**Background**
A specialist maker of heavy handling robots sells through dealers, who install the machines, add their own tooling and carry out repairs at the customer's works. Customers lift castings, body panels and loaded pallets between machines. They need a floor-standing six-axis industrial robot arm with a long reach. The control cabinet exists and stands apart.

**Goals**
- Carry 210 kg, with its centre 240 mm in front of the tool flange, at a reach of 3.1 m from the upright axis to the wrist's centre, in three-shift work.
- Serve the whole circle round its foot, with no dead sector.
- Turn at 100°/s or more on the first three axes, and at 150°/s or more on the three wrist axes.
- Let a dealer replace any motor on site without draining gear oil.
- After removal for repair, stand again so that the tool returns within 1 mm, without new teaching.
- Bring two 10 mm air hoses to the tool, and let dealers fix lines of their own along the forearm.

**Constraints**
- 500 robots a year. Build cost without the cabinet: at most €40,000.
- Mass at most 1,400 kg, floor fixings included. Those fixings lie within a square of 1.2 m, on a concrete floor.
- It is moved by a truck with forks of 120 × 50 mm.
- Supply: 400 V, three-phase. Protection: IP65, against dust and coolant spray.
- Tool interface: ISO 9409-1-160-11-M12.
- It holds its load when the power fails.
- If the control fails, the first axis must be stopped mechanically from full speed under full load. Whatever is damaged must be renewable.

---

**What 210 kg at 3.1 m asks of each axis**

The payload weighs 2.06 kN. Its centre lies 480 mm from the wrist's centre (240 to the flange, 240 beyond).

- Wrist: 2.06 × 0.48 = 1.0 kN m, or about 1.1 with the hand's own weight.
- Elbow (A3): 2.06 × 1.88 = 3.9 kN m, or about 5.5 with the forearm.
- Shoulder (A2): 2.06 × 3.23 = 6.7 kN m, or about 13.2 with the whole arm.

The totals with own weight are estimates until the castings are weighed.

**1. Arm proportions**

The shoulder stands 350 mm in front of the upright axis and 675 mm above the base's underside. The link arm is 1,350 mm long. The forearm is 1,400 mm, with its centre line 41 mm below the elbow. The shoulder stops 5° above level, so the level reach is 350 + 1,350 cos 5° + 1,400 = 3,095 mm.

**2. Hold the shoulder with oil and gas**

Without help, A2 needs a motor of 13.2 kN m / (267 × 0.8) = 62 N m. That is a size of its own, beside the 36 N m motor that suits A1 and A3. The cost aim speaks for one motor size on all three axes, so a counterbalance carries the difference.

A coil spring loses on length. The pull must rise from 30 to 43 kN over 223 mm, which is 58 N/mm. The spring would be deflected by 740 mm in a space 604 mm long.

An oil cylinder with two nitrogen accumulators fits. Its 60 mm bore and 32 mm rod leave 2,023 mm², so 150 bar gives 30 kN. With the arm laid forward it pulls 43.4 kN on a lever of 194 mm, or 8.4 kN m.

The worst pose is then another one: link nearly upright, forearm folded backward. The elbow's 5.5 kN m and the cylinder's pull add up to about 6.4 kN m.

**3. Drives**

Continuous motor torque is taken as 80% of stall torque times ratio.

| Axis | Needed, kN m | Motor gives | Reducer rated |
|---|---|---|---|
| A1 | inertia only | 7.4 | 4.9 |
| A2 | 6.4 | 7.7 | 7.0 |
| A3 | 5.5 | 7.3 | 6.0 |
| A4 | 1.1 | 1.9 | 1.7 |
| A5 | 1.1 | 2.1 | 1.7 |
| A6 | inertia only, load centred | 1.4 | 1.0 |

All six reducers are cycloidal units with their own main bearings, so the castings need no large bearing seats. Two motor sizes serve six axes, each with a spring-applied brake. At top speed A1's motor turns at 123 / 6 × 257.6 = 5,280 rpm, of 5,500 allowed.

**4. A full circle with a hard stop**

A fixed lug and a finger of these widths would end the travel near ±160°. Instead, the finger takes along a slider in an arc cast into the base, and squeezes it against the arc's end at ±186°. The control's limit is ±185°.

The slider is a 50 × 4 mm tube between two plates. The drive's peak presses on it with 12 kN m / 0.295 m = 41 kN. In a crash it should fold at about 175 kN over 60 mm, which takes 10.5 kJ, the estimated energy of the loaded arm. It is then renewed. The drive's own turning parts bring about 2 kJ more: 0.9 in the rotor at 5,280 rpm, 1.1 in centre gear and reducer input at 1,150. A failed control may keep the motor pushing, which adds 41 × 0.06 = 2.5 kJ. So the tube must be strengthened to fold at 15 / 0.06 = 250 kN, and the finger with it, whose rim would go from 490 to 700 MPa, about its yield point. The reducer must be checked for that force.

**5. Iron near the floor, aluminium at the elbow**

Base, column and link arm are ductile iron, with walls of 14, 15 and 12 mm. The wrist body and swivel housing are iron too. The forearm is aluminium A356 with 11 mm walls, since its weight loads both elbow and shoulder. In iron the same casting would weigh 2.6 times as much. In the round part of the tube (242 / 220 mm), even A3's whole 12 kN m peak gives only 27 MPa. The elbow end, cut open for reducer and motor, bears the largest moment; its stress and fatigue strength must be worked out before release.

**6. Wrist motors: two behind the elbow, one inside**

Only one motor of 124 mm square fits across a tube of 220 mm inside. Two therefore sit behind the elbow, where they also balance the forearm, and drive through long shafts. A6's motor sits inside, directly behind the wrist, and saves a third long shaft. The price is access: it comes out only after the wrist.

The two shafts are carbon tubes of 32 × 28 mm, 1,086 mm long, that run at up to 6,100 rpm. They whirl at about 8,000 rpm; steel tubes would whirl at half that.

**7. Torque through a bending wrist**

A4 and A5 are driven by spur pairs of 17 and 67 teeth. A5's torque goes on through a tube and a mitre pair, A6's through a shaft, two mitre pairs and a spur train. The mitre teeth have a 20° spiral. Up to that angle the thrust always pushes a pair apart, so shims alone set the play.

The wrist is a closed, oil-filled unit, held to the forearm by twenty M10 screws.

**8. Standing, lifting and coming back**

Four 25 mm steel plates stay anchored to the floor, and the base is bolted to them with eight M24. Anchoring the base itself would save the plates but lose the position at each removal. A round pin and a relieved pin in opposite plates, 919 mm apart, locate the base. Play of 0.06 mm at each, taken up in opposite directions, swings the tool by 2 × 0.06 / 919 × 3,600 = 0.5 mm.

The peak shoulder torque (15 kN m), the counterbalance (8.4) and the weight of arm and load 350 mm in front of A1 (2.5) tilt the base with 26 kN m. Over the 0.94 m diagonal that lifts one corner with 28 kN. Three M20 anchors in each plate share that, and all twelve the crash stop's twist of 250 × 0.295 = 74 kN m. Their depth, and the concrete grade it needs, are still to be calculated.

Pockets of 153 × 80 mm take the forks.

**9. Cables and hoses**

Motor cables and one data cable rise through a 120 mm bore in A1, with 1,400 mm of free length, looped below, to take up the turning. A converter in the column reads the six resolvers, so their leads needn't pass A1. The cables for A3 to A6 run on through the hollow link arm. The two air hoses have a separate conduit outside it, so a dealer can change them alone. A side plate with two spare clamps and a guide tube take the dealer's own lines.

**Making, at 500 a year**

- Sand casting: base, column, link arm, wrist body and swivel housing in iron; forearm, gearcase, motor plate, dome and oval cover in aluminium; the stop finger in 42CrMo4 steel. Patterns are affordable at this volume and allow hollow shapes. Machined faces carry 3 mm of stock, and cores need openings.
- Wide bearing and spigot seats are finished in a pass of their own and gauged on every piece.
- Gears: 16MnCr5, hobbed and case-hardened. The spiral mitres are milled gap by gap, which is slow; a bevel generator would pay if volume grows.
- Pins, sleeves and most counterbalance parts: turned, some with ground seats. The rod eye and the converter box are milled; the stop tube, guide tube and manifolds are sawn to length.
- Plates, brackets, connector box and gaskets: laser-cut, the box folded and welded.
- Bought: motors, reducers, bearings, seals, accumulators, carbon tubes, clamps and connectors.

**Assembly**

1. Press the locating pins into their floor plates.
2. With the column upside down, fit the A1 reducer, stop finger and base. Turn it over, bolt it to the plates, then set the anchors.
3. Fit the converter box, the A1 motor, the A2 reducer and then its motor, and the link arm.
4. Fit the A3 reducer and motor to the forearm, and hang it on the link arm.
5. Build the wrist on a bench with the A6 motor and both long shafts. Lead the cable set's A6 ends into the forearm, plug them into the motor, slide the unit in and screw it up.
6. Fit the rear motors, swivel housing, A5 and A6 reducers and tool flange.
7. Pin the counterbalance at both ends.
8. Fit the connector box, the rest of the cable set and the hoses, fill with oil and zero the axes.

For service, A2's and A3's motor shafts draw out of blind input gears that stay behind their seals. The rear wrist motors slide off splines. A1's motor lifts out upward with its pinion, which is then shrunk onto the new motor. Each brake leaves with its motor, so the load must come off first and arm and hand hang from a crane, since a makeshift prop can slip. For A2 the counterbalance's oil pressure must then be let off too: its 8.4 kN m would lift the unladen arm, which has only 13.2 − 6.7 = 6.5 against it.

**Check against the brief**

- 210 kg in three shifts: to be tested. The life of reducers, bearings and wrist gears isn't shown, and needs a sum over a typical working cycle. A2's worst pose is 3% above the 6.2 kN m set as its continuous rating, though below the reducer's 7.0. So the motor may hold that pose for (6.2 / 6.4)² = 94% of the time, which spares a thicker motor cable. The control sets A2's brake after 10 s at rest, and a program that keeps working there must leave the brake the other 6%. A3 has 5% in hand, with 5.5 of 5.8 kN m. On estimated weights that doesn't yet prove either axis strong enough: both sums must be redone with the castings' real weights.
- Reach: met as rounded, 3,095 mm.
- Full circle: met, ±185°.
- Speeds: met, at 112°/s or more on the first three axes and 150°/s or more on the wrist. A4 and A5 are limited to 150°/s, as below. That also lets them turn together: at 172°/s A5's motor would have under 2% left.
- Motor change without draining: met for the gear oil. A6's needs the wrist taken off, A2's the counterbalance let down and pumped up again.
- Return within 1 mm: about 0.5 mm worked out for the pins; to be tested. After a motor change the zeroing error comes on top, and has yet to be determined.
- Hoses and dealers' lines: met, with two 10 mm hoses and two spare clamps.
- Mass: met by estimate, about 1,210 kg with floor plates.
- Floor fixings: met, 1,020 mm square.
- Forks, 400 V supply and tool interface: met, with 153 × 80 mm pockets for 120 × 50 mm forks, 400 V motors, and eleven M12 on a 160 mm circle.
- IP65 and holding without power: to be tested. The brakes' torque isn't specified yet; A2's must hold at least 6,400 / 267 = 24 N m.
- Mechanical stop: not yet met, 10.5 of 15 kJ; to be crash-tested before release.
- Cost: not costed; prices for castings, machining and bought units must be added up against the €40,000. Two motor sizes, the counterbalance and sand castings serve it.
- Known weak spots: the cable loop and conduits bend tightly at the ends of A1, A2 and A3, and need a life test. The long shafts' whirling speed is an estimate, which is to be tested too. If one breaks, no brake holds the wrist, so A4 and A5 are limited to 150°/s. At the 172°/s that its motor allows, A5's shaft would run at 6,900 rpm, only 14% below whirling. At 150°/s it runs at 6,900 × 150 / 172 = 6,020 rpm, plus about 100 (150 / 6 × 67 / 17) when A4 turns too, which is 24% below.

The model that follows doesn't have the stronger stop tube and finger yet, and they hold up its release. The limits for A2, A4 and A5 must be set in the control before the first loaded run.

design.py (build123d, millimetres) builds the pieces and their assembly, and ends with product, the parts list, where each made piece names the folder of its shop programs. Its other words: bodies: what moves as one, the first standing still; joins: how the copies of a body hold; joints: a tree, each at 0 in the pose drawn; stops: copies that meet at the end of a range; loops: pins that close a linkage; couples: gears, screws, belts and cables; followers: pushed along until they touch; springs: their two ends; order: each copy with the way it comes from, and how far; show: about six seconds of the product at work; stands: false if it is held, hung or bolted down; mounted: what a wall, door or bench holds; pushed: stays until it is moved on; yearly: how many are made in a year; spec: the ratings, loads, sizes and flows of such a product; drives: what moves each axis; tools: tool points with their payload; harnesses: wires and cables with their ends, holds and runs, cut to length. Part 1 of 6:

FILE: design.py
"""Six-axis industrial robot for 210 kg at 3.1 m, on its four floor plates.

Each link has a frame of its own: X forward, Y to the robot's left, Z up. Round pieces are built about Z.
"""
import math
from collections import defaultdict, namedtuple
from functools import cache

from build123d import *


# ---------------------------------------------------------------- axes and pose
A2_X, A2_Z = 350, 675
LINK_LENGTH = 1350
ARM_LENGTH, ARM_DROP = 1400, 41
FLANGE_X = 240
LOAD_OFFSET = 240  # from the flange to the payload's centre
A1_POSE = -43  # about +Z
A2_POSE, A2_RANGE = 30.5, (-50, 85)  # forward from upright
A3_POSE = -18  # down from square to the link arm
A5_POSE = 90 - A2_POSE - A3_POSE

# ---------------------------------------------------------------- fits
STOCK = 3  # on cast faces that are machined
SLIP = 0.04  # off a spigot's diameter
TIGHT = 0.02  # on a pressed shaft's diameter
SNUG = 0.01  # k5 in a thin-section bearing, whose outer ring slides in an H7 seat
PLAY = 0.1  # off a running diameter
O_RING_CORD, O_RING_DEPTH, O_RING_GROOVE = 2.5, 1.9, 3.4  # squeezed 24%, the groove filled 76%
GASKET_T, GASKET_FITTED = 1, 0.85  # nitrile, squeezed 15%
FOAM_T, FOAM_FITTED = 3, 2  # closed-cell EPDM, squeezed 33%
END_FLOAT = 0.8  # behind a floating bearing's outer ring
LEAD_IN = 0.5

# ---------------------------------------------------------------- floor plates and base
PLATE_T, PLATE_IN, PLATE_OUT, PLATE_CORNER = 25, 238, 510, 20
ANCHOR_NEAR, ANCHOR_FAR = 302, 475
BOLT_NEAR, BOLT_FAR, LOCATOR = 288, 378, 325
BASE_HALF, FOOT_T, BASE_TOP, BASE_WALL = 415, 32, 228, 14
SHOULDER_TOP, BASE_RIM_Z = 200, 10
TRAY_T = 3
FORK_Y, FORK_Z = (225, 378), (98, 178)  # pockets for a truck's forks
TOWER_HALF, TOWER_REAR, TOWER_BORE, TOWER_TOP, CABLE_WAY_Z = 180, -366, 500, 320, (29, 184)
BASE_CEILING, SLEEVE_Z, SLEEVE_D, SLEEVE_BORE = 190, 214, 130, 120
A1_PILOT = 200
# The trailing stop slides, greased, in an arc inside the tower. The finger enters through a notch in one end wall, takes the stop along,
# and at 186 degrees squeezes it against the other. The stop's tube stands the drive's peak of 41 kN. Struck at speed it folds at 175 kN
# over 60, which takes the 10.5 kJ of the loaded, stretched robot at 123 degrees a second; it is then renewed.
A1_STOP, STOP_R, STOP_Z, STOP_PLAY = 186, 295, 261, 2
STOP_TUBE_D, STOP_TUBE_WALL, STOP_MITRE = 50, 4, 8.5
STOP_PLATE_R, STOP_PLATE_H, STOP_PLATE_T, STOP_PAD_T = (265, 338), 114, 15, 3
FINGER_REACH, FINGER_H, FINGER_NOSE_R, FINGER_SEAT_Z, FINGER_T, FINGER_SPAN = 323, 50, 22, 270, 25, 40
FINGER_RIM, FINGER_FLARE, FINGER_CLEAR = (220, 261), 10, 3
A1_NOTCHES, A1_NOTCH_W, DOG_R, DOG_PLAY = 20, 36, 229, 0.15  # four dogs on the finger stand in the reducer's notches: 170 MPa while the tube folds
BOX_T, BOX_FRONT, BOX_TOP, BOX_LOW = 3, -340, (-465, 342), (-563, 36)
BEND_R = 4

# ---------------------------------------------------------------- column
FOOT_D, FOOT_Z, COLUMN_FLOOR, COLUMN_WALL = 490, 349, 408, 15
A1_SPIGOT, A1_CIRCLE = 420, 462
A1_MODULE, A1_PINION_TEETH, A1_GEAR_TEETH = 2, 30, 138
A1_PINION_ROOM = 74  # ends 5 inside the reducer's spigot and 8 inside its O-ring
A1_GEAR_Z, A1_GEAR_W = 360, 24
A1_MOTOR_X = -A1_MODULE * (A1_PINION_TEETH + A1_GEAR_TEETH) / 2
A1_MOTOR_Z = 502
SHOULDER_R, A2_FACE_Y, A2_WALL_Y, A2_MOTOR_Y = 215, -10, 17, 34
A2_OIL_Y, A2_BOSS_Y = 4, -2  # floor of the oil room, and the bosses on it that keep the motor's threads blind
COLLAR_D, COLLAR_BORE, COLLAR_Z, V_RING_H = 160, 136, 418, 10.5  # keep water off the A1 reducer's seal
GUARD_Y, GUARD_FOOT_Z, GUARD_Z, GUARD_T, GUARD_TIES = 135, 496, 570, 3, (-130, -205)  # carries the cable set past the flank's window
FLANK_PAD, FLANK_PAD_H = (-86, 156, 472, 526), 2
POCKET_AT, POCKET_R = (328, 674), 163
FLANK_R, FLANK_CROWN = 1500, (40, 216, 440)  # the column's left flank is a sphere
TAIL_X, TAIL_Z, TAIL_R, TAIL_Y = -450, 606, 72, -168
WELL = [(-302, -8, 94), (-170, -2, 131), (4, 0, 88), (-170, 2, 131)]  # opening over the A1 motor
TAIL_PAD_Z, PIVOT_FACE_Y = 684, -218
BRACKET_Z, BRACKET_T = 372, 8
FOOT_LUG_ANGLE, FOOT_LUG_Z = 128, (384, 414)

# ---------------------------------------------------------------- link arm
LINK_FOOT_R, LINK_HEAD_R, LINK_WAIST_R, LINK_WALL = 212, 172, 4200, 12
LINK_CREASE_Y = -276
LINK_SIDES = [(-166, 13), (LINK_CREASE_Y, 0), (-412, 31)]  # y, and how far the outline leans in there
LINK_INNER = [(-172, -260), (-200, 750), (-178, 1560)]  # y, z: arcs of the two bowed faces
LINK_OUTER = [(-268, -260), (-410, 600), (-254, 1560)]
HUB_BLEND_R, HUB_BLEND = 160, [(-135, 25, 165), (-165, 62, 152), (-182, 130, 142), (-198, 290, 125)]  # ovals from the hub into the inner face: y, and z and radius of the upper end
A2_OUT_Y, A3_OUT_Y = -120, -212  # faces of the reducers' carriers
A2_WEB_T, A3_WEB_T = 30, 25
A3_LUG_FILLET, A3_PAD_Y, A3_PAD_D, A3_PAD_H, A3_PAD_TOP_D = 12, -198, 210, 20, 110  # a pad inside the wall backs the stop lug
EAR_X, EAR_R, EAR_SLOT, PIN_SEAT_Y = -200, 68, 60, -318
EAR_PAD_D, EAR_PAD_H = 58, 2  # inside each ear, milled to the slot's width
A2_BUFFER_Y, A2_BUFFER_R, A2_BUFFER_SPAN, BUFFER_D, BUFFER_H = -58, 234, 76, 44, 30
A2_OVERRUN, A2_STOP_W = 1, 52  # a buffer meets its face squarely this far beyond the range; the drive's peak gives 64 kN there

# ---------------------------------------------------------------- forearm
ARM_REAR, ARM_FRONT, ARM_D, ARM_WALL = -200, 964, 242, 11
# x, half width, bottom, top, corner radius
ARM_ROWS = [(-203, 80, -209, 140, 28), (-86, 80, -204, 158, 32), (31, 84, -196, 162, 40), (148, 95, -187, 142, 58), (265, 108, -178, 114, 82),
            (382, 116, -170, 95, 102), (499, 120, -165, 84, 114), (616, 121, -162, 80, 119), (733, 121, -162, 80, 120), (850, 121, -162, 80, 120), (967, 121, -162, 80, 120)]
A3_FACE_Y, A3_MOTOR_Y = -130, 65
REAR_PAD, FRONT_PAD = (-160, 190), (208, 182)  # x, top
ARM_PILOT = 200
ARM_LEAD_IN, SHAFT_RELIEF_D = 1, 46  # the connecting shafts pass the mouth with 7 all round
ARM_LIP_BORE = 136  # of a lip cast inside the pilot: it is bolted down to mill the motors' face, and then bored out
A3_BUFFER_R, A3_BUFFER_Y, A3_STOP_ANGLES = 205, -145, (-8, 43)
SIDE_PLATE_Y = 126
DUCT_X, DUCT_Y = (180, 630), (28, 36)  # a web that parts the A6 motor's cables from the shafts

# ---------------------------------------------------------------- reducers: flange, body and carrier diameters
A2_FLANGE, A2_BODY, A2_CARRIER = 390, 325, 290
A3_FLANGE, A3_BODY, A3_CARRIER = 320, 270, 236
WRIST_BODY_D, WRIST_CARRIER = 190, 156  # axes 4 and 5
A6_FLANGE, A6_BODY, A6_CARRIER = 205, 160, 146

# ---------------------------------------------------------------- wrist, from its centre
WRIST_MODULE, WRIST_PINION_TEETH, WRIST_GEAR_TEETH, WRIST_GEAR_W = 2, 17, 67, 20
SHAFT_OFFSET = WRIST_MODULE * (WRIST_PINION_TEETH + WRIST_GEAR_TEETH) / 2
WRIST_JOINT_X = ARM_FRONT - ARM_LENGTH
A6_MOTOR_X, GEARCASE_X, GEAR_FLOOR_X, A4_FACE_X, NECK_X = -511, -420, -366, -310, -230
A5_GEAR_X, A4_GEAR_X = -413, -390
TUBE_REAR_X, TUBE_BEARING_X = -427, -70
GEAR_ROOM_D, NECK_FLANGE_D, NECK_FLANGE_T, NECK_PILOT = 160, 170, 22, 110
HEAD_R, HEAD_HALF, HEAD_MOUTH = 80, 66, 100
FORK_IN, FORK_OUT, DOME_D, DOME_Y, DOME_H = 70, 108, 240, 128, 50
SPUR_MODULE, SPUR_TEETH, SPUR_Y, SPUR_W = 2.5, 24, 88, 16
CROSS_X = 2 * SPUR_MODULE * SPUR_TEETH
SPUR_ROOM_R, SPUR_ROOM_END = 36, 34  # as cast; and where its end is milled, to keep the A6 reducer's threads blind to the oil
OVAL = [(-5, 0, 82), (CROSS_X, 0, 52)]
A6_FACE_X, TOOL_FLANGE_T = 170, 20
A6_TAP_DEPTH, A6_DRILL_DEPTH = 16, 18
SHAFT_D, TUBE_D, A4_INPUT_D = 15, 35, 55
JOURNAL_D = SHAFT_D + 0.01  # k6, in a ball bearing
CARTRIDGE_D, TRUNNION_D, CARTRIDGE_Y = 56, 60, (36, 84)
COUPLING_D, COUPLING_COLLAR, COUPLING_BODY, COUPLING_LENGTH = 28, 32, 26, 44
SPLINE_MODULE, SPLINE_TEETH, SPLINE_PLAY, SPLINE_NECK = 0.8, 16, 0.03, 10.7  # hardened and greased; a motor's peak gives 14 MPa on the flanks and 110 in the neck
SHAFT_SEAL_D, SHAFT_SEAL_W, TRUNNION_SEAL = 26, 7, (TRUNNION_D, 72, 4)
BEVEL_MODULE, BEVEL_ADDENDUM, BEVEL_DEDENDUM = 3, 0.85, 1.05  # depths in modules, ISO 23509
BEVEL_SPIRAL = 20  # the A6 pairs run at 15 m/s; up to this angle the thrust pushes a pair apart whichever way it turns, and it slides straight into mesh
Bevel = namedtuple("Bevel", "teeth face front back hub hand", defaults=(1,))  # mitre gears; front and back are measured from the apex; hand: 1 right, -1 left
BIG_BEVEL, SMALL_BEVEL = Bevel(30, 13, 39, 59.5, 47), Bevel(17, 10, 21.5, 35, 36)
BIG_MATE, SMALL_MATE = BIG_BEVEL._replace(hand=-1), SMALL_BEVEL._replace(hand=-1)
BACKLASH = 0.12  # after hardening, a gear cutter hones the spur flanks, and grinds and crowns the mitres in pairs; all run in oil

# ---------------------------------------------------------------- counterbalance, along its axis from the rear pivot
# Oil at 150 bar upright, on 1.5 L of nitrogen, pulls 30 kN; laid forward it is 43 kN and 8.4 kN m, or 250 bar and 50 kN when fast.
BALANCER_Y, PIVOT_D, PIN_SHOULDER, PIN_TIP = -250, 40, 42, 38
PIN_SEAT_D, PIN_SEAT_DEPTH = 60, 75  # of the rear pin; 50 kN bends it by 75 MPa here and by 160 MPa at its journal
EYE_D, EYE_W, EYE_FLAT = 132, 60, 62
BARREL_D, BARREL_BORE, BARREL_X = 70, 60, (74, 410)
FOOT_X = (73, 98)  # floor and mouth; the foot is screwed home, backed off by less than a turn to line up, and locked by the nut
GLAND_D, GLAND_X, PORT_X = 95, (390, 485), 440
ROD_D, ROD_LENGTH, ROD_STUD, ROD_RELIEF, PISTON_LENGTH = 32, 380, 28, 4, 48
ROD_GROUND = ROD_D - 0.08  # f7 with its 0.02 of chrome
ROD_EYE_R, ROD_EYE_W, ROD_EYE_NECK = 45, 50, 75
MANIFOLD_W, MANIFOLD_Z, ACCUMULATOR_Z, GAUGE_Z = 45, (41, 145), 118, 80

# ---------------------------------------------------------------- motors (flanges after IEC 60072), boxes, conduits
Motor = namedtuple("Motor", "side length flange_t spigot circle screw shaft shaft_length power_at resolver_at")
MAIN_MOTOR = Motor(180, 260, 16, 180, 215, 12, 32, 58, 140, 205)
WRIST_MOTOR = Motor(124, 242, 12, 110, 130, 8, SHAFT_D, 26, 150, 200)
MOTOR_SPIGOT_H, INPUT_GEAR_D, INPUT_SEAL_D, INPUT_SEAL_W = 3.5, 45, 62, 8
SOCKET_SIDE, SOCKET_SIZES = 18, {"Resolver socket": (21, 18, 22), "Motor socket": (27, 18, 22), "Power socket": (42, 28, 30)}  # M17, M23, M40: barrel, its height, and its reach
RDC_SIZE, RDC_WALL, RDC_FLOOR, RDC_LID_T = (166, 156, 30), 7, 4, 3  # resolver converter box
BOARD_SIZE, BOARD_T, BOARD_Z = (128, 138), 1.6, 11
THICK_CONDUIT, THIN_CONDUIT, CLAMP_W, CLAMP_FOOT = 68, 48, 32, 26
A6_CABLE_D, HOSE_D = 10, 10
GUIDE_D, GUIDE_Z, GUIDE_X = 30, 218, (-213, 900)

# ---------------------------------------------------------------- standard parts
# Screws go in with thread locker. Those of the reducers are class 12.9: each ring holds three times its rated torque by friction.
PITCH = {3: 0.5, 4: 0.7, 5: 0.8, 6: 1, 8: 1.25, 10: 1.5, 12: 1.75, 16: 2, 20: 2.5, 24: 3}
CLEARANCE = {3: 3.4, 4: 4.5, 5: 5.5, 6: 6.6, 8: 9, 10: 11, 12: 13.5, 16: 17.5, 20: 22, 24: 26}
CAP_HEAD = {3: (5.5, 2.5), 4: (7, 3), 5: (8.5, 4), 6: (10, 5), 8: (13, 6), 10: (16, 8), 12: (18, 10), 16: (24, 14)}  # ISO 4762: head, key
Bearing = namedtuple("Bearing", "bore outside width")
B6002, B61907, B61812, HK1512, NA6908 = Bearing(15, 32, 9), Bearing(35, 55, 10), Bearing(60, 78, 10), Bearing(15, 21, 12), Bearing(40, 62, 40)
Key = namedtuple("Key", "width height length sunk")  # DIN 6885 A
SMALL_KEY, BIG_KEY, MOTOR_KEY = Key(5, 5, 12, 3), Key(8, 7, 16, 4), Key(10, 8, 36, 5)
Circlip = namedtuple("Circlip", "groove slot thickness width lug gap hole")
SHAFT_CIRCLIP, BORE_CIRCLIP = Circlip(14.3, 1.1, 1, 2.2, 3.6, 3.3, 1.7), Circlip(33.7, 1.3, 1.2, 3.2, 5.4, 6.6, 2.5)  # DIN 471 15 x 1, DIN 472 32 x 1.2
TUBE_CIRCLIP = Circlip(58, 2.15, 2, 5, 6.8, 11, 2.5)  # DIN 472 55 x 2
BARREL_NUT, NUT_SLOT = (92, 85, 12), (8, 3.5)  # DIN 981 KM 14: outside, face, width; a slot's width and depth
BONDED_SEALS = {8: (14, 8.7, 1), 12: (18, 12.7, 1.5), 22: (30, 22.7, 2)}  # outside, bore, thickness
COPPER_RING = (20, 16.2, 1.5)  # DIN 7603
WASHER_M8 = (16, 8.4, 1.6)  # ISO 7089
SHIM_T = 0.5  # DIN 988; a pack that sets a mitre pair's play, chosen from the gear's marked mounting distance and the gauged housing
CAP_D, CAP_W = 65, 10  # sealing cap VK
DOWEL_D = 8  # ISO 8734

# ================================================================ modelling helpers
FORWARD, BACK, LEFT, RIGHT, UP, DOWN = (1, 0, 0), (-1, 0, 0), (0, 1, 0), (0, -1, 0), (0, 0, 1), (0, 0, -1)
ON_FLOOR = (Align.CENTER, Align.CENTER, Align.MIN)
CUT, CLIP = Mode.SUBTRACT, Mode.INTERSECT
Hole = namedtuple("Hole", "place d depth thread pitch kind", defaults=(0, 0, "drill"))  # goes down the place's Z; thread: its depth
Seat = namedtuple("Seat", "place d high inner fit", defaults=(0, False))  # a milled round or ring; the place is on its floor
Screws = namedtuple("Screws", "size length grip places")  # places: under the heads


def facing(at, way, x=None):
    """A place whose Z points that way."""
    return Location(Plane(at, x_dir=x or (UP if abs(way[0]) > 0.99 else Vector(FORWARD) - Vector(way).normalized() * Vector(way).normalized().X), z_dir=way))


def point(place, *xyz):
    return tuple(round(v, 6) + 0.0 for v in (place * Pos(*xyz)).position)


def heading(place, way=UP):
    return tuple(round(v, 9) + 0.0 for v in ((place * Pos(*way)).position - place.position).normalized())


def polar(radius, angle):
    return radius * math.cos(math.radians(angle)), radius * math.sin(math.radians(angle))


def ring(place, count, circle, start=None):
    """Places on a pitch circle; the first lies half a pitch from X unless told."""
    start = 180 / count if start is None else start
    return [place * Pos(*polar(circle / 2, start + 360 * k / count)) for k in range(count)]


def peg(place, d, length, end_d=None):
    """A cylinder or cone that stands on a place."""
    if end_d:
        return Solid.make_loft([place * Wire.make_circle(d / 2), place * Pos(0, 0, length) * Wire.make_circle(end_d / 2)])
    return Solid.make_cylinder(d / 2, length, Plane(place))


def outline(corners, inset=0):
    """A face through corners (u, v) or (u, v, radius), its edges moved in by inset."""
    spots = [Vector(c[0], c[1]) for c in corners]
    hand = math.copysign(1, sum(a.cross(b).Z for a, b in zip(spots, spots[1:] + spots[:1])))
    turns = []
    for k, corner in enumerate(corners):
        come, go = (spots[k] - spots[k - 1]).normalized(), (spots[(k + 1) % len(spots)] - spots[k]).normalized()
        bend = math.atan2(come.cross(go).Z, come.dot(go))
        tip = spots[k] + Vector(UP).cross(come + go).normalized() * (hand * inset / math.cos(bend / 2))
        radius = max(corner[2] - math.copysign(1, bend * hand) * inset, 3) if len(corner) > 2 else 0
        run = radius * abs(math.tan(bend / 2))
        turns.append([tip - come * run, tip + (go - come).normalized() * (radius / math.cos(bend / 2) - radius), tip + go * run] if radius else [tip])
    edges = []
    for before, turn in zip(turns[-1:] + turns, turns):
        edges += [Edge.make_line(before[-1], turn[0])] + ([Edge.make_three_point_arc(*turn)] if len(turn) > 1 else [])
    face = Face(Wire(edges))
    return face if face.normal_at().Z > 0 else -face


def lobed(circles, inset=0):
    """A face round circles (u, v, radius), anticlockwise; a fourth number is the radius of a hollow arc to the next one."""
    spans = []
    for a, b in zip(circles, circles[1:] + circles[:1]):
        p, q, r, s = Vector(a[:2]), Vector(b[:2]), a[2] - inset, b[2] - inset
        way, gap = (q - p).normalized(), (q - p).length
        out = way.cross(Vector(UP))
        if len(a) > 3:
            hollow = a[3] + inset
            along = ((r + hollow) ** 2 - (s + hollow) ** 2 + gap ** 2) / (2 * gap)
            centre = p + way * along + out * math.sqrt((r + hollow) ** 2 - along ** 2)
            u, v = (p - centre).normalized(), (q - centre).normalized()
            spans.append(Edge.make_three_point_arc(*(centre + w.normalized() * hollow for w in (u, u + v, v))))
        else:
            side = way * ((r - s) / gap) + out * math.sqrt(1 - ((r - s) / gap) ** 2)
            spans.append(Edge.make_line(p + side * r, q + side * s))
    return Face(Wire([e for a, b in zip(spans, spans[1:] + spans[:1]) for e in (a, Edge.make_tangent_arc(a @ 1, a % 1, b @ 0))]))


def oblong(u0, u1, v0, v1, radius=0):
    return [(u, v, radius) if radius else (u, v) for u, v in ((u0, v0), (u1, v0), (u1, v1), (u0, v1))]


def both_sides(half):
    """Corners, and their mirror images in the first axis."""
    return [*half, *((u, -v, *radius) for u, v, *radius in half[::-1])]


def wedge(angle, beyond):
    """A plan between two faces that stand so far beyond the radii at this angle to either side of X."""
    return outline([(-beyond / math.sin(math.radians(angle)), 0), *both_sides([point(Rot(0, 0, angle), 600, beyond, 0)[:2]])])


def across(face, y0, y1):
    """A side profile (x, z) drawn out from y0 to y1."""
    return Solid.extrude(Plane.XZ.offset(-y0) * face, (0, y1 - y0, 0))


def upright(face, z0, z1):
    """A plan (x, y) drawn out from z0 to z1."""
    return Solid.extrude(Plane.XY.offset(z0) * face, (0, 0, z1 - z0))


def lengthwise(face, x0, x1):
    """An end view (y, z) drawn out from x0 to x1."""
    return Solid.extrude(Plane.YZ.offset(x0) * face, (x1 - x0, 0, 0))


def spun(corners):
    """A section of corners (radius, z) revolved about Z."""
    return Solid.revolve(Plane.XZ * outline(corners), 360, Axis.Z)


def softened(solid, radius, axis=None, end=None):
    """The solid with its edges rounded: all, or those of one end face along an axis."""
    return solid.fillet(radius, solid.faces().sort_by(axis)[end].edges() if axis else creases(solid))


def creases(solid, least=12):
    """The edges at which two faces meet at an angle."""
    sides = defaultdict(list)
    for face in solid.faces():
        for edge in face.edges():
            sides[edge].append(face)
    return [e for e, f in sides.items() if len(f) == 2 and f[0].normal_at(e @ 0.5).get_angle(f[1].normal_at(e @ 0.5)) > least]


def rims(solid, *tools):
    """The creases of a solid that lie on the skin of all these bodies."""
    return [e for e in creases(solid, 5) if all(t.shell().distance_to(e @ 0.4) < 0.01 for t in tools)]


def stepped(start, *steps, bore=False, edge=LEAD_IN):
    """A turned contour (diameter, z) from steps (diameter, z at its end), with a chamfer on each outside corner."""
    sign, air = (-1, 1e9) if bore else (1, 0)
    sizes, contour = [air, *(d for d, _ in steps), air], []
    for k, (d, end) in enumerate(steps):
        first, last = (d and edge and sign * (d - other) > 2.5 * edge for other in (sizes[k], sizes[k + 2]))
        contour += [(d - 2 * sign * edge, start), (d, start + edge)] if first else [(d, start)]
        contour += [(d, end - edge), (d - 2 * sign * edge, end)] if last else [(d, end)]
        start = end
    return contour


def bored(start, *steps, edge=LEAD_IN):
    return stepped(start, *steps, bore=True, edge=edge)


Round = namedtuple("Round", "outside inside grooves", defaults=((), ()))  # grooves: (diameter at the mouth, at the floor, z0, z1)


def turned(shape):
    """The solid of a Round."""
    inside = list(shape.inside or [(0, shape.outside[0][1]), (0, shape.outside[-1][1])])
    with BuildPart() as piece:
        with BuildSketch(Plane.XZ):
            add(outline([(d / 2, z) for d, z in [*shape.outside, *inside[::-1]]]))
            for mouth, floor, z0, z1 in shape.grooves:
                add(outline(oblong(mouth / 2, floor / 2, z0, z1)), mode=CUT)
        revolve(axis=Axis.Z)
    return piece.part


def through(screws, skip=0, depth=None):
    return [Hole(p * Pos(0, 0, -skip), CLEARANCE[screws.size], depth or screws.grip - skip + 1) for p in screws.places]


def sunk(screws, depth, d=None):
    return [Hole(p * Pos(0, 0, depth), d or CAP_HEAD[screws.size][0] + 2, depth, kind="flat") for p in screws.places]


def threaded(place, size, depth, pitch=None):
    pitch = pitch or PITCH[size]
    return Hole(place, size, depth + math.ceil(2.5 * pitch), depth, pitch)


def tapped(screws, depth=None):
    return [threaded(p * Pos(0, 0, -screws.grip), screws.size, depth or math.ceil(screws.length - screws.grip + 2 * PITCH[screws.size])) for p in screws.places]


def spotted(place, d, size, depth, pitch=None, high=6):
    """A tapped hole in a spot face."""
    return [Hole(place * Pos(0, 0, high), d, high, kind="flat"), threaded(place, size, depth, pitch)]


def dowel_holes(places, depth, behind=False):
    """Reamed into the face that lies under the places, or into the one that they look at."""
    return [Hole(p * Rot(180 * behind, 0, 0), DOWEL_D, depth, kind="ream") for p in places]


def pilot(place, d, high, inner):
    """The H7 seat of a wide spigot: finished in a pass of its own, and gauged on every piece."""
    return Seat(place, d, high, inner, True)


def o_ring_groove(bore, z, way):
    """In a face at z that looks up (1) or down (-1)."""
    return Seat(facing((0, 0, z - way * O_RING_DEPTH), (0, 0, way)), bore + O_RING_CORD + O_RING_GROOVE, O_RING_DEPTH, bore + O_RING_CORD - O_RING_GROOVE)


def circlip_groove(z):
    return JOURNAL_D, SHAFT_CIRCLIP.groove, z, z + SHAFT_CIRCLIP.slot


def seen_from(place, features):
    """Holes or seats of a link, in the coordinates of a piece at that place on it."""
    return [f._replace(place=place.inverse() * f.place) for f in features]


def drilled(holes):
    """What the drills and taps take away."""
    cuts = []
    for hole in holes:
        core = round(hole.d - hole.pitch + 0.001, 1) if hole.thread else hole.d
        section = [(0, 0), (hole.d / 2, 0)] + ([(hole.d / 2, -hole.thread), (core / 2, -hole.thread)] if hole.thread else [])
        section += [(core / 2, -hole.depth), (0, -hole.depth - (0 if hole.kind == "flat" else 0.3 * core))]
        cuts.append(facing(point(hole.place), heading(hole.place)) * spun(section))
    return cuts


def milled(seats):
    """What the end mills take away."""
    return [facing(point(s.place), heading(s.place)) * spun(oblong(s.inner / 2, s.d / 2, 0, s.high)) for s in seats]


def key_at(d, z, key):
    """Where a key lies in a shaft along Z: on the floor of its seat, on the +X side."""
    return facing((d / 2 - key.sunk, 0, z), FORWARD)


def key_solid(key):
    with BuildPart() as piece:
        with BuildSketch():
            SlotOverall(key.length, key.width)
        extrude(amount=key.height)
    return piece.part


def keyway_top(d, key):
    return d / 2 + key.height - key.sunk + 0.3


def keyway(d, key, z0, z1):
    return upright(outline(oblong(0, keyway_top(d, key), -key.width / 2, key.width / 2)), z0, z1)


def half_tooth(module, teeth, radius, play=BACKLASH, spiral=0):
    """Half the angle, in degrees, that a 20 degree involute tooth covers at a radius."""
    pressure = math.atan(math.tan(math.radians(20)) / math.cos(math.radians(spiral)))
    base = module * teeth / 2 * math.cos(pressure)
    involute = lambda a: math.tan(a) - a
    return math.degrees((math.pi / 2 - play / module) / teeth + involute(pressure) - involute(math.acos(min(base / radius, 1))))


def tooth_outline(module, teeth, play, root, tip):
    """A tooth lies on +X."""
    foot = max(root, module * teeth / 2 * math.cos(math.radians(20)))
    edges = []
    for k in range(teeth):
        spot = lambda r, side, k=k: polar(r, 360 * k / teeth + side * half_tooth(module, teeth, r, play))
        for side in (-1, 1):
            edges.append(Edge.make_three_point_arc(*(spot(r, side) for r in (foot, (foot + tip) / 2, tip))))
            if foot > root:
                edges.append(Edge.make_line(spot(root, side), spot(foot, side)))
        edges += [Edge.make_line(spot(tip, -1), spot(tip, 1)), Edge.make_line(spot(root, 1), spot(root, -1, k + 1))]
    return Wire.combine(edges)[0]


def toothed(module, teeth, z0, z1, play=BACKLASH):
    """The ring that a hob takes off a gear blank."""
    tip = module * (teeth / 2 + 1.15)
    return upright(Face(Wire.make_circle(tip + 2), [tooth_outline(module, teeth, play, module * (teeth / 2 - 1.25), tip)]), z0, z1)


def on_back_cone(bevel, height, toe=False):
    """Radius and distance from the apex of a point that height above the pitch cone."""
    pitch = BEVEL_MODULE * bevel.teeth / 2
    shrink = 1 - bevel.face / (pitch * math.sqrt(2)) if toe else 1
    return shrink * (pitch + height / math.sqrt(2)), shrink * (pitch - height / math.sqrt(2))


def bevel_twist(bevel, share):
    """How far the teeth are turned, in degrees, at this share of the way from apex to heel: a spiral of constant angle."""
    middle = 1 - bevel.face / (BEVEL_MODULE * bevel.teeth * math.sqrt(2))
    return bevel.hand * math.degrees(math.sqrt(2) * math.tan(math.radians(BEVEL_SPIRAL)) * math.log(share / middle))


def bevel_gap(bevel, side):
    """One flank of the gap on +X, from root to tip, at the heel (Tredgold's equivalent spur gear)."""
    teeth, flank = bevel.teeth * math.sqrt(2), []
    pitch = BEVEL_MODULE * teeth / 2
    for height in (-BEVEL_DEDENDUM, -0.6, -0.2, 0.2, 0.6, 1):
        radius = pitch + height * BEVEL_MODULE
        up, aside = polar(radius, 180 / teeth - half_tooth(BEVEL_MODULE, teeth, radius, spiral=BEVEL_SPIRAL))
        r, z = on_back_cone(bevel, up - pitch)
        lead = bevel_twist(bevel, math.hypot(r, aside, z) / pitch) - bevel_twist(bevel, 1)
        flank.append(Vector(r, side * aside + r * math.radians(lead), z))
    return flank


def bevel_gaps(bevel):
    section = bevel_gap(bevel, 1) + bevel_gap(bevel, -1)[::-1]
    toe, heel = on_back_cone(bevel, 0, True)[0] / on_back_cone(bevel, 0)[0] - 0.03, 1.03
    shares = [toe + (heel - toe) * k / 4 for k in range(5)]
    gap = Solid.make_loft([Rot(0, 0, bevel_twist(bevel, f)) * Wire.make_polygon([p * f for p in section]) for f in shares])
    return [Rot(0, 0, 360 * k / bevel.teeth) * gap for k in range(bevel.teeth)]


def bevel_blank(bevel, bore=0, shank=()):
    """The turned blank of a mitre gear, its apex at the origin."""
    tip = BEVEL_ADDENDUM * BEVEL_MODULE
    toe, heel, rim = ((round(2 * r, 2), round(z, 2)) for r, z in (on_back_cone(bevel, tip, True), on_back_cone(bevel, tip), on_back_cone(bevel, -2 * BEVEL_MODULE)))
    outside = [toe, heel, rim, (bevel.hub, rim[1]), (bevel.hub, bevel.back), *shank]
    dish = [(toe[0] - 0.6, toe[1]), (round(toe[0] - 0.6 - 2 * (bevel.front - toe[1]), 2), bevel.front)]
    return Round(outside, dish + (bored(bevel.front, (bore, bevel.back)) if bore else [(0, bevel.front), (0, outside[-1][1])]))


# ================================================================ frames of the links, and places on them
BASE = Pos(0, 0, PLATE_T) * Rot(0, 0, 90)
COLUMN = BASE * Rot(0, 0, A1_POSE)
LINK = COLUMN * Pos(A2_X, 0, A2_Z) * Rot(0, A2_POSE, 0)
ARM = LINK * Pos(0, 0, LINK_LENGTH) * Rot(0, A3_POSE, 0)
WRIST_ON_ARM = Pos(ARM_LENGTH, 0, -ARM_DROP)
WRIST = ARM * WRIST_ON_ARM
SWIVEL = WRIST * Rot(0, A5_POSE, 0)


def balancer(lean):
    """Length and slope of the counterbalance when the link arm leans so far forward."""
    dx, dz = polar(EAR_X, -lean)
    run, rise = A2_X + dx - TAIL_X, A2_Z + dz - TAIL_Z
    return math.hypot(run, rise), math.degrees(math.atan2(rise, run))


BALANCER_LENGTH, BALANCER_SLOPE = balancer(A2_POSE)
BALANCER = COLUMN * Pos(TAIL_X, BALANCER_Y, TAIL_Z) * Rot(0, -BALANCER_SLOPE, 0)
CORNERS = [Rot(0, 0, 90 * k) for k in range(4)]


def on_x(x, way=FORWARD, z=0):
    return facing((x, 0, z), way)


def on_y(y, way, x=0, z=0):
    return facing((x, y, z), way)


def on_a2(y, way):
    return on_y(y, way, A2_X, A2_Z)


def on_a3(y, way):
    return on_y(y, way, z=LINK_LENGTH)


# Motors: Z runs from the flange into the motor, the sockets are on +X
A1_MOTOR = facing((A1_MOTOR_X, 0, A1_MOTOR_Z), UP, BACK)
A2_MOTOR = facing((A2_X, A2_MOTOR_Y, A2_Z), LEFT, BACK)
A3_MOTOR = facing((0, A3_MOTOR_Y, 0), LEFT, BACK)
A4_MOTOR = facing((ARM_REAR, 0, SHAFT_OFFSET - ARM_DROP), BACK, LEFT)
A5_MOTOR = facing((ARM_REAR, 0, -SHAFT_OFFSET - ARM_DROP), BACK, LEFT)
A6_MOTOR = facing((A6_MOTOR_X, 0, 0), BACK, LEFT)  # inside the forearm
A2_SEAL_AT, A3_SEAL_AT = on_a2(A2_FACE_Y + 22, RIGHT), on_y(A3_FACE_Y + 19, RIGHT)  # the motors come off with the oil left in


def clamp_at(centre, foot, run, d):
    """A conduit clamp's foot: from the ring's centre, the way to the foot and the way the conduit runs."""
    down = Vector(foot).normalized()
    return facing(Vector(centre) + down * (d / 2 + CLAMP_FOOT), tuple(-down), Vector(run) - down * down.dot(Vector(run)))


THICK_HIGH, THIN_HIGH = THICK_CONDUIT / 2 + CLAMP_FOOT, THIN_CONDUIT / 2 + CLAMP_FOOT
WELL_CLAMP = clamp_at((24, -10, 640), FORWARD, UP, THICK_CONDUIT)
LEFT_CLAMP = clamp_at((-322, 230, 645), RIGHT, (-4, 0, -3), THICK_CONDUIT)
CLAMP_PLATE_AT = LEFT_CLAMP * Pos(0, 0, -BRACKET_T)
TAIL_CLAMP = clamp_at((-552, -135, 523), (5, 0, 4), (0, -1, 0), THICK_CONDUIT)
OUTER_CLAMP = clamp_at((5, -464, BRACKET_Z + BRACKET_T + THICK_HIGH), DOWN, (10, -1, 0), THICK_CONDUIT)
INNER_CLAMP = clamp_at((65, -335, BRACKET_Z + BRACKET_T + THIN_HIGH), DOWN, FORWARD, THIN_CONDUIT)
EXIT_CLAMP = clamp_at((-345, -110, 533), DOWN, RIGHT, THIN_CONDUIT)
LINK_CLAMPS = [clamp_at((0, y, z), LEFT, UP, THICK_CONDUIT) for y, z in ((-450, 205), (-444, 1082))]
FOOT_CLAMP = clamp_at((-10, -298, 150), LEFT, (-1, 0, 6), THIN_CONDUIT)
HEAD_CLAMP = clamp_at((30, -304, LINK_LENGTH - 205), LEFT, UP, THIN_CONDUIT)
THIN_ELBOW_CLAMP = clamp_at((335, -86, FRONT_PAD[1] - THIN_HIGH), UP, (-1, 1, 0), THIN_CONDUIT)
THICK_ELBOW_CLAMP = clamp_at((560, -40, 146), DOWN, (-1, 2, 0), THICK_CONDUIT)
SIDE_PLATE_T = 5
SPARE_CLAMPS = [facing((x, SIDE_PLATE_Y + SIDE_PLATE_T, 78), LEFT) for x in (310, 515)]

# Connector panel: Z out of the box's sloping back, X to the robot's right
BOX_SLOPE = math.degrees(math.atan2(BOX_TOP[0] - BOX_LOW[0], BOX_TOP[1] - BOX_LOW[1]))
BOX_HALF = TOWER_HALF + 2  # inside the cheeks, which lap the tower as cast
BOX_AT = Pos((BOX_TOP[0] + BOX_LOW[0]) / 2, 0, (BOX_TOP[1] + BOX_LOW[1]) / 2) * Rot(0, BOX_SLOPE, 0) * facing((0, 0, 0), BACK, RIGHT)
PANEL = BOX_AT * Pos(0, 0, FOAM_FITTED)
BOX_WALL_AT = facing((TOWER_REAR, 0, 0), BACK, RIGHT)  # shuts the box toward the base
SET_GLAND, *HOSE_GLANDS = (facing((TOWER_REAR, y, z), FORWARD) for y, z in ((90, 78), (-50, 125), (-100, 125)))
PANEL_SIZE, PANEL_WINDOW = (356, 310), (316, 270)
POWER_INLET, DATA_INLET, EARTH_STUD = (PANEL * Pos(x, y, BOX_T) for x, y in ((-122, 62), (-58, 112), (95, -95)))
AIR_INLETS = [PANEL * Pos(x, y, BOX_T) for x, y in ((10, -35), (105, -35))]
SPARE_INLETS = [PANEL * Pos(-66, 54 - 37 * k, BOX_T) for k in range(4)]  # for the user's own lines
PANEL_GROMMET, GROMMET_HOLE = PANEL * Pos(-8, 41, BOX_T), 60
INLET_CUTOUT = (36, 112)  # heavy-duty housing, size 24 B

RDC = facing((-150, -140, 562), LEFT)
BOARD = Pos(RDC_SIZE[0] / 2 - RDC_WALL - 1 - BOARD_SIZE[0] / 2, 0, BOARD_Z)
BOARD_HOLES = [(x, y) for x in (-58, 22) for y in (-63, 63)]
RDC_FEET, SOCKET_PITCH, SOCKET_BLOCK, SOCKET_LENGTH = 196, 20, 16, 20
BOARD_SOCKETS = [facing((RDC_SIZE[0] / 2 - RDC_WALL, SOCKET_PITCH * (4 - k), BOARD_Z + BOARD_T + SOCKET_BLOCK / 2), FORWARD) for k in range(1, 8)]  # J1 to J7, on the inside of the box's wall
RDC_LEDGE, RDC_TROUGH = 11, 36  # the board lies on two ledges; its sockets' pins slide into place over a trough


def motor_screws(place, motor):
    return Screws(motor.screw, 35 if motor is MAIN_MOTOR else 25, motor.flange_t, ring(place * Pos(0, 0, motor.flange_t), 4, motor.circle))


def clamp_screws(*clamps, length=25):
    return Screws(10, length, 12, [c * Pos(0, 0, 12) for c in clamps])


def clamp_holes(*clamps):
    """For clamps that are bolted through a plate."""
    return [Hole(c, CLEARANCE[10], BRACKET_T) for c in clamps]


HOLD_DOWN = Screws(24, 60, FOOT_T + 4, [c * Pos(x, y, FOOT_T + 4) for c in CORNERS for x, y in ((BOLT_NEAR, BOLT_FAR), (BOLT_FAR, BOLT_NEAR))])
ANCHORS = [(ANCHOR_NEAR, ANCHOR_FAR), (ANCHOR_FAR, ANCHOR_FAR), (ANCHOR_FAR, ANCHOR_NEAR)]
SLEEVE_SCREWS = Screws(6, 16, 6, ring(Pos(0, 0, SLEEVE_Z + 6), 4, 152))
TRAY_SCREWS = Screws(6, 12, TRAY_T, [facing((x, y, BASE_RIM_Z - TRAY_T), DOWN) for x in (-354, 354) for y in (-70, 70)])
A1_CARRIER_SCREWS = Screws(16, 65, 36, ring(facing((0, 0, BASE_TOP - 36), DOWN), 16, 310))
A1_CASE_SCREWS = Screws(12, 65, 44, ring(facing((0, 0, FOOT_Z - 44), DOWN), A1_NOTCHES, A1_CIRCLE))
FINGER_SCREWS = Screws(12, 120, FOOT_Z - FINGER_SEAT_Z + FINGER_T, ring(facing((0, 0, FINGER_SEAT_Z - FINGER_T), DOWN), A1_NOTCHES, A1_CIRCLE, -36)[:5])  # through the reducer's flange into the column
FOOT_SCREWS = Screws(8, 16, 0, [c * Pos(x, y, FOOT_T + 2) for c in CORNERS[1::2] for x, y in ((330, 362), (362, 330))])  # shut the jacking threads beside the locating pins
A1_GEAR_SCREWS = Screws(6, 30, A1_GEAR_W - 7, ring(Pos(0, 0, A1_GEAR_Z + A1_GEAR_W - 7), 6, 170))
BOX_SEALS = [BOX_WALL_AT * Pos(side * x, y, BOX_T) for x, y in ((146, 78), (70, 290)) for side in (1, -1)]
BOX_SCREWS = Screws(8, 16, BOX_T + BONDED_SEALS[8][2], [p * Pos(0, 0, BONDED_SEALS[8][2]) for p in BOX_SEALS])
STOP_COVER_T = 5
STOP_COVER_SCREWS = Screws(8, 16, STOP_COVER_T, [Pos(x, y, TOWER_TOP + STOP_COVER_T) for x, y in both_sides([(-308, 179), (-256, 217)])])
GUARD_SCREWS = Screws(6, 12, GUARD_T, [Pos(x, 114, GUARD_FOOT_Z + GUARD_T) for x in (-154, -128)])
PANEL_SCREWS = Screws(5, 10, BOX_T + FOAM_FITTED, [PANEL * Pos(x, y, BOX_T) for x in (-168, 0, 168) for y in (-145, 0, 145) if x or y])
INLET_SCREWS = Screws(4, 10, 5, [POWER_INLET * Pos(x, y, 5) for x in (-16, 16) for y in (-65, 65)])
A2_CASE_SCREWS = Screws(12, 60, 40, ring(on_a2(A2_FACE_Y - 40, RIGHT), 24, 360))
A2_CARRIER_SCREWS = Screws(16, 55, A2_WEB_T, ring(on_y(A2_OUT_Y - A2_WEB_T, RIGHT), 16, 210))
A3_CASE_SCREWS = Screws(10, 55, 33, ring(on_y(A3_FACE_Y - 33, RIGHT), 30, 298))
A3_CARRIER_SCREWS = Screws(12, 45, A3_WEB_T, ring(on_a3(A3_OUT_Y - A3_WEB_T, RIGHT), 16, 200))
REAR_PIN_SCREWS = Screws(8, 20, 6, ring(on_y(BALANCER_Y - NA6908.width / 2 - 6, RIGHT, TAIL_X, TAIL_Z), 4, 23))
PIN_BOLT = Screws(16, 55, 18, [on_y(PIVOT_FACE_Y + PIN_SEAT_DEPTH + 18, LEFT, TAIL_X, TAIL_Z)])  # draws the rear pin onto the floor of its seat
FRONT_PIN_SCREWS = Screws(8, 20, 8, ring(on_y(PIN_SEAT_Y - 8, RIGHT, EAR_X), 4, 57))
WRIST_CIRCLE, FLANGE_SCREW_CIRCLE, DOME_CIRCLE = 220, 124, 216
WRIST_SCREWS = Screws(10, 180, A4_FACE_X + 35 - WRIST_JOINT_X, [p for k in range(-2, 3) for p in ring(on_x(A4_FACE_X + 35), 4, WRIST_CIRCLE, 45 + 13 * k)])
# These two sets keep the wrist a closed, oil-filled unit when it is off the arm; the dowel lines up the pinions' bearings, and them with their motors
A4_CASE_SCREWS = Screws(8, 40, 24, ring(on_x(A4_FACE_X + 24), 4, WRIST_CIRCLE, 0))
MOTOR_PLATE_SCREWS = Screws(6, 30, 20, [p for start in (70, 110) for p in ring(on_x(GEARCASE_X - 20, BACK), 2, 186, start)])
WRIST_DOWEL = facing((GEARCASE_X + 12, -WRIST_CIRCLE / 2, 0), BACK)
NECK_SCREWS = Screws(10, 40, NECK_FLANGE_T, ring(on_x(NECK_X + NECK_FLANGE_T), 12, 144))
A5_CARRIER_SCREWS = Screws(12, 80, 64, ring(on_y(HEAD_HALF + 64, LEFT), 10, 122))
DOME_SCREWS = Screws(8, 45, DOME_Y + 8 + WASHER_M8[2] - FORK_OUT, ring(on_y(DOME_Y + 8 + WASHER_M8[2], LEFT), 16, DOME_CIRCLE))  # 20 kN each: 145 MPa under a washer
A5_DOWELS = ring(on_y(FORK_OUT, LEFT), 4, DOME_CIRCLE)  # carry axis 5's peak torque by themselves
A6_CASE_SCREWS = Screws(8, 40, 26, ring(on_x(A6_FACE_X + 26), 12, 185))
FLANGE_SCREWS = Screws(10, 25, 9, ring(on_x(FLANGE_X - TOOL_FLANGE_T + 9), 12, FLANGE_SCREW_CIRCLE))
FLANGE_DOWEL = on_x(FLANGE_X - TOOL_FLANGE_T, z=FLANGE_SCREW_CIRCLE / 2)  # the flange goes on one way only
OVAL_SCREWS = Screws(6, 20, 8, [on_y(-FORK_OUT - 8, RIGHT, x, side * z) for x, z in ((-63, 40), (0, 71), (76, 54), (150, 31)) for side in (1, -1)])
FLANK_CENTRE = Pos(*FLANK_CROWN) * Pos(0, -FLANK_R, 0)
FLANK_SCREWS = Screws(6, 12, 0, [FLANK_CENTRE * Rot(5.2, 0, turn) * on_y(FLANK_R, LEFT) for turn in (-0.4, 0.9)])  # shut the threads for a holder of the user's lines
BRACKET_SCREWS = Screws(10, 25, BRACKET_T, [Pos(x, -268, BRACKET_Z + BRACKET_T) for x in (10, 60)])
ELBOW_SCREWS = Screws(8, 25, BRACKET_T, [Pos(FRONT_PAD[0], y, FRONT_PAD[1] + BRACKET_T) for y in (-44, 44)])
GUIDE_CLAMPS = [Pos(x, 0, REAR_PAD[1]) for x in (REAR_PAD[0], FRONT_PAD[0])]
GUIDE_SCREWS = [Screws(6, 65, 56, [c * Pos(0, y, 56) for y in (-22, 22)]) for c in GUIDE_CLAMPS]
SIDE_PLATE_SCREWS = Screws(10, 20, SIDE_PLATE_T, [on_y(SIDE_PLATE_Y + SIDE_PLATE_T, LEFT, x, -ARM_DROP) for x in (280, 470)])
RDC_SCREWS = Screws(6, 16, RDC_FLOOR, [RDC * Pos(end * (RDC_FEET / 2 - 8), side * y, RDC_FLOOR) for end, y in ((-1, 40), (1, 72)) for side in (1, -1)])
BOARD_SCREWS = Screws(3, 6, BOARD_T, [BOARD * Pos(x, y, BOARD_T) for x, y in BOARD_HOLES])
LID_Z = RDC_SIZE[2] + GASKET_FITTED
LID_SCREWS = Screws(3, 10, RDC_LID_T + GASKET_FITTED, [Pos(end * x, y, LID_Z + RDC_LID_T) for x, y in both_sides([(25, 74.5), (74, 74.5), (79.5, 30)]) for end in (1, -1)])

# Buffers, zeroing cartridges, oil plugs and cable clips: Z out of the face that carries them
A2_BUFFERS = [Rot(0, angle, 0) * facing((side * 14, A2_BUFFER_Y, A2_BUFFER_R), (side, 0, 0)) for side, angle in ((-1, 0), (1, A2_BUFFER_SPAN))]
A3_BUFFERS = [Rot(0, -angle, 0) * facing((A3_BUFFER_R, A3_BUFFER_Y, 0), way) for angle, way in zip(A3_STOP_ANGLES, (DOWN, UP))]
A2_STOPS = [Pos(A2_X, 0, A2_Z) * Rot(0, end + side * A2_OVERRUN, 0) * p * Pos(0, 0, BUFFER_H) for p, end, side in zip(A2_BUFFERS, A2_RANGE, (-1, 1))]

STOP_FACE, STOP_SWING = STOP_PLATE_T + STOP_PAD_T, A1_STOP - 180 + FINGER_FLARE + STOP_MITRE
STOP_AT = Rot(0, 0, 180) * Pos(0, 0, STOP_Z + PLAY)
STOP_ENDS = [STOP_AT * Rot(0, 0, side * STOP_MITRE) * on_y(0, (0, side, 0), STOP_R) for side in (1, -1)]
# The probe pushes a cartridge's pin across the gap onto the joint's other link, where it drops into a notch at the axis's zeroing angle.
Cartridge = namedtuple("Cartridge", "host piece place beyond")  # beyond: the host's frame in the other link's, at that angle
CARTRIDGE_REACH, CARTRIDGE_GAP = {"Short cartridge": 30, "Zeroing cartridge": 50, "Long cartridge": 72}, 4
CARTRIDGES = {1: Cartridge("Column", "Long cartridge", Pos(*polar(278, FOOT_LUG_ANGLE), FOOT_LUG_Z[1]), Rot(0, 0, 10)),
              2: Cartridge("Link arm", "Zeroing cartridge", on_y(-138, RIGHT, 102, -208), Pos(A2_X, 0, A2_Z) * Rot(0, 30, 0)),
              3: Cartridge("Link arm", "Zeroing cartridge", on_y(-225, RIGHT, 200, LINK_LENGTH), Rot(0, -20, 0) * Pos(0, 0, -LINK_LENGTH)),
              4: Cartridge("Wrist body", "Short cartridge", facing((NECK_X + NECK_FLANGE_T, -92, 0), FORWARD), Location()),
              5: Cartridge("Swivel housing", "Short cartridge", Rot(0, -32, 0) * facing((114, 59, 0), FORWARD), Location()),
              6: Cartridge("Swivel housing", "Long cartridge", facing((144, *polar(92, -60)), BACK), Location())}
NOTCHES = {axis: Hole(c.beyond * c.place * Pos(0, 0, 0.5 - CARTRIDGE_REACH[c.piece] - CARTRIDGE_GAP), 6, 1) for axis, c in CARTRIDGES.items()}  # a drill's point
ZERO_POST_AT = Pos(*point(NOTCHES[1].place)[:2], TOWER_TOP)  # carries axis 1's notch


def cartridge_hole(axis, depth):
    return threaded(CARTRIDGES[axis].place, 8, 12)._replace(depth=depth)


def cartridge_boss(axis, d, length):
    return peg(CARTRIDGES[axis].place * Rot(180, 0, 0), d, length)


PLUGS = {"Column": [Pos(A2_X, 52, A2_Z + SHOULDER_R + 4), Rot(0, 0, -36) * on_x(FOOT_D / 2 - 2, z=387)],
         "Link arm": [on_y(A2_OUT_Y - A2_WEB_T, RIGHT, -20, -55), on_y(A3_OUT_Y - A3_WEB_T, RIGHT, -55, LINK_LENGTH + 20)],
         "Gearcase": [facing((-392, ARM_D / 2 - 4, 0), LEFT), facing((-392, 0, 4 - ARM_D / 2), DOWN)], "Dome": [on_y(DOME_Y + DOME_H - 4, LEFT)],
         "Wrist body": [facing((-180, 0, side * 60), (0, 0, side)) for side in (1, -1)], "Swivel housing": [on_y(FORK_OUT, LEFT, 138, z) for z in (-23, 23)]}
SMALL_PLUGS = {"Base frame": [facing((-92, 0, BASE_CEILING), DOWN)], "Column": ring(on_a2(A2_WALL_Y, LEFT), 4, 272),
               "Link arm": [on_y(A2_OUT_Y - A2_WEB_T - 2, RIGHT, -20), on_y(A3_OUT_Y - A3_WEB_T - 2, RIGHT, -20, LINK_LENGTH)], "Dome": [on_y(DOME_Y + DOME_H - 4, LEFT, 32)]}
GLANDS = [Pos(x, 60, 100) for x in (440, 400)]  # for the A6 motor's power and resolver leads
EARTH_SEAL = BOX_WALL_AT * Pos(84, 215, BOX_T)
BASE_EARTH, COLUMN_EARTH = EARTH_SEAL * Pos(0, 0, BONDED_SEALS[8][2]), facing((A1_MOTOR_X - 94, -45, A1_MOTOR_Z - 15), BACK)
LINK_EARTH = on_y(A2_OUT_Y - A2_WEB_T - 2, RIGHT, 112, 82)
STUD_COLLAR, EARTH_NUT_H, LUG_T = 7, 6.8, 1
ARM_CLIP = facing((-160, 84, 70), LEFT, UP)
VENT_PLUGS = [on_y(y, RIGHT, *point(p)[::2]) for p, y in zip((*SIDE_PLATE_SCREWS.places, ARM_CLIP), (-110, -120, -80.5))]
TURRET_CLIP = facing((A1_MOTOR_X + 94, 14, A1_MOTOR_Z - 13), FORWARD)


# ================================================================ the large castings
# Each *_casting() is the piece as poured, with its stock; make_*() takes the seats and holes off it.
def base_shoulders(inset=0):
    """The two shoulders that hold the fork pockets."""
    plans = []
    for z, wide, narrow, y in ((14, 348, 208, 409), (SHOULDER_TOP - inset, 228, 98, 392)):
        half = [(wide, 180, 14), (narrow, y, 16), (-narrow, y, 16), (-wide, 180, 14), (-narrow, 100, 14), (narrow, 100, 14)]
        plans.append((Plane.XY.offset(z) * outline(half, inset)).outer_wire())
    shoulder = Solid.make_loft(plans, ruled=True)
    shoulder = shoulder if inset else softened(shoulder, 10, Axis.Z, -1)
    return [shoulder, Rot(0, 0, 180) * shoulder]


def fork_pockets(wall=0):
    pocket = lengthwise(outline(oblong(*FORK_Y, *FORK_Z, 20), -wall), -330, 330)
    return [pocket, Rot(0, 0, 180) * pocket]


STOP_HOUSING = [(TOWER_REAR, TOWER_HALF), (-334, TOWER_HALF), (-272, 252, 12), (-222, 246, 12), (-152, 160)]  # half of its plan


def stop_way():
    """The arc that the trailing stop slides in, the finger's path through it, and a drain."""
    inner, outer = STOP_PLATE_R
    floor, half, nose = STOP_Z - STOP_PLATE_H / 2, FINGER_H / 2 + FINGER_CLEAR, FINGER_NOSE_R + FINGER_CLEAR
    with BuildPart() as way:
        add(spun(oblong(inner - STOP_PLAY, math.hypot(outer, STOP_FACE) + STOP_PLAY, floor, TOWER_TOP + 1)))
        add(Rot(0, 0, 180) * upright(wedge(STOP_SWING + STOP_MITRE, STOP_FACE), floor, TOWER_TOP + 1), mode=CLIP)
        add(spun([(FOOT_D / 2, STOP_Z - half), (FINGER_REACH + FINGER_CLEAR, STOP_Z - half, nose), (FINGER_REACH + FINGER_CLEAR, STOP_Z + half, nose), (FOOT_D / 2, STOP_Z + half)]))
        add(lengthwise(outline(oblong(-10, 10, floor, floor + 12)), -inner, -FOOT_D / 2))
    return way.part


@cache
def base_casting():
    with BuildPart() as room:
        add(spun([(0, -10), (340, -10), (340, 28), (220, BASE_CEILING, 25), (0, BASE_CEILING)]))
        add([s & upright(outline(oblong(-400, 400, -420, 420)), 0, FORK_Z[0]) for s in base_shoulders(BASE_WALL + 3)])
        add([upright(outline(oblong(-150, 150, side * 280, side * 385, 20)), 0, 40) for side in (1, -1)])
        add(fork_pockets(BASE_WALL - 2), mode=CUT)
        way = TOWER_HALF - BASE_WALL
        add(lengthwise(outline(oblong(-way, way, *CABLE_WAY_Z, 20)), -440, -120))  # cable way
        for side in (1, -1):  # cores behind the trailing stop's arc, and lugs for the box's screws
            add(upright(outline([(-380, side * 104), (-345, side * 104, 8), (-318, side * way, 8), (-380, side * way)]), 150, TOWER_TOP - 16))
            add(lengthwise(outline(oblong(side * 132, side * 190, 64, 92, 12)), -440, TOWER_REAR + 26), mode=CUT)
    with BuildPart() as base:
        add(spun([(0, BASE_RIM_Z), (381, BASE_RIM_Z), (381, 28, 5), (358, 28, 10), (240, 192, 30), (207, 204, 6), (207, BASE_TOP + STOCK), (0, BASE_TOP + STOCK)]))
        add(base_shoulders())
        foot = upright(outline([(BASE_HALF, 262, 40), (BASE_HALF, 308, 40), (308, BASE_HALF, 40), (205, BASE_HALF - 3, 30), (190, 280), (325, 160)]), -STOCK, FOOT_T + 2)
        add([foot, Rot(0, 0, 180) * foot, foot.mirror(Plane.XZ), foot.mirror(Plane.YZ)])
        add(upright(outline(oblong(-BASE_HALF + 3, -260, -270, 270)), 11, 27))
        add(across(outline(oblong(TOWER_REAR, -150, 12, SHOULDER_TOP)), -TOWER_HALF, TOWER_HALF))
        add(upright(outline(both_sides(STOP_HOUSING)), CABLE_WAY_Z[1], TOWER_TOP) - peg(Location(), TOWER_BORE, TOWER_TOP))
        add(softened(across(outline([(252, 150), (296, 95), (326, 190), (318, 232), (258, 232)]), -58, 58), 7))  # pad for a range limiter
        add(room.part, mode=CUT)
        add([*fork_pockets(), stop_way()], mode=CUT)
        add(across(outline([(230, 150), (280, 100), (304, 190, 8), (300, 212, 8), (274, 212, 8), (268, 165)]), -40, 40), mode=CUT)
        add(peg(Pos(0, 0, 150), SLEEVE_BORE + 2, 100), mode=CUT)
    return base.part


BASE_SEATS = [*(Seat(c * facing((305, 295, 0), DOWN), 330, STOCK + 1) for c in (Location(), Rot(0, 0, 180))),
              *(Seat(c * facing((305, -295, 0), DOWN), 330, STOCK + 1) for c in (Location(), Rot(0, 0, 180))),
              Seat(Pos(0, 0, BASE_TOP), 424, STOCK + 1, 100), pilot(Pos(0, 0, SLEEVE_Z), A1_PILOT, BASE_TOP - SLEEVE_Z, 100)]
BASE_DRAINS = [Hole(Pos(x, y, z), 8, 30) for x in (-90, 90) for y in (-345, 345) for z in (SHOULDER_TOP, FORK_Z[0])]
BASE_HOLES = [*(Hole(p * Pos(0, 0, 4), 48, 8, kind="flat") for p in HOLD_DOWN.places), *through(HOLD_DOWN, 4),
              *(Hole(c * Pos(LOCATOR, LOCATOR, FOOT_T + 2), 25, FOOT_T + 6, kind="ream") for c in CORNERS),
              *sunk(A1_CARRIER_SCREWS, 4), *through(A1_CARRIER_SCREWS), *tapped(SLEEVE_SCREWS), *tapped(TRAY_SCREWS), *tapped(BOX_SCREWS), *tapped(STOP_COVER_SCREWS),
              Hole(ZERO_POST_AT, 10, 17, kind="ream"), *tapped(FOOT_SCREWS, FOOT_T + 6), threaded(SMALL_PLUGS["Base frame"][0], 8, 26, 1), threaded(EARTH_SEAL * Pos(0, 0, -BOX_T), 8, 17)]
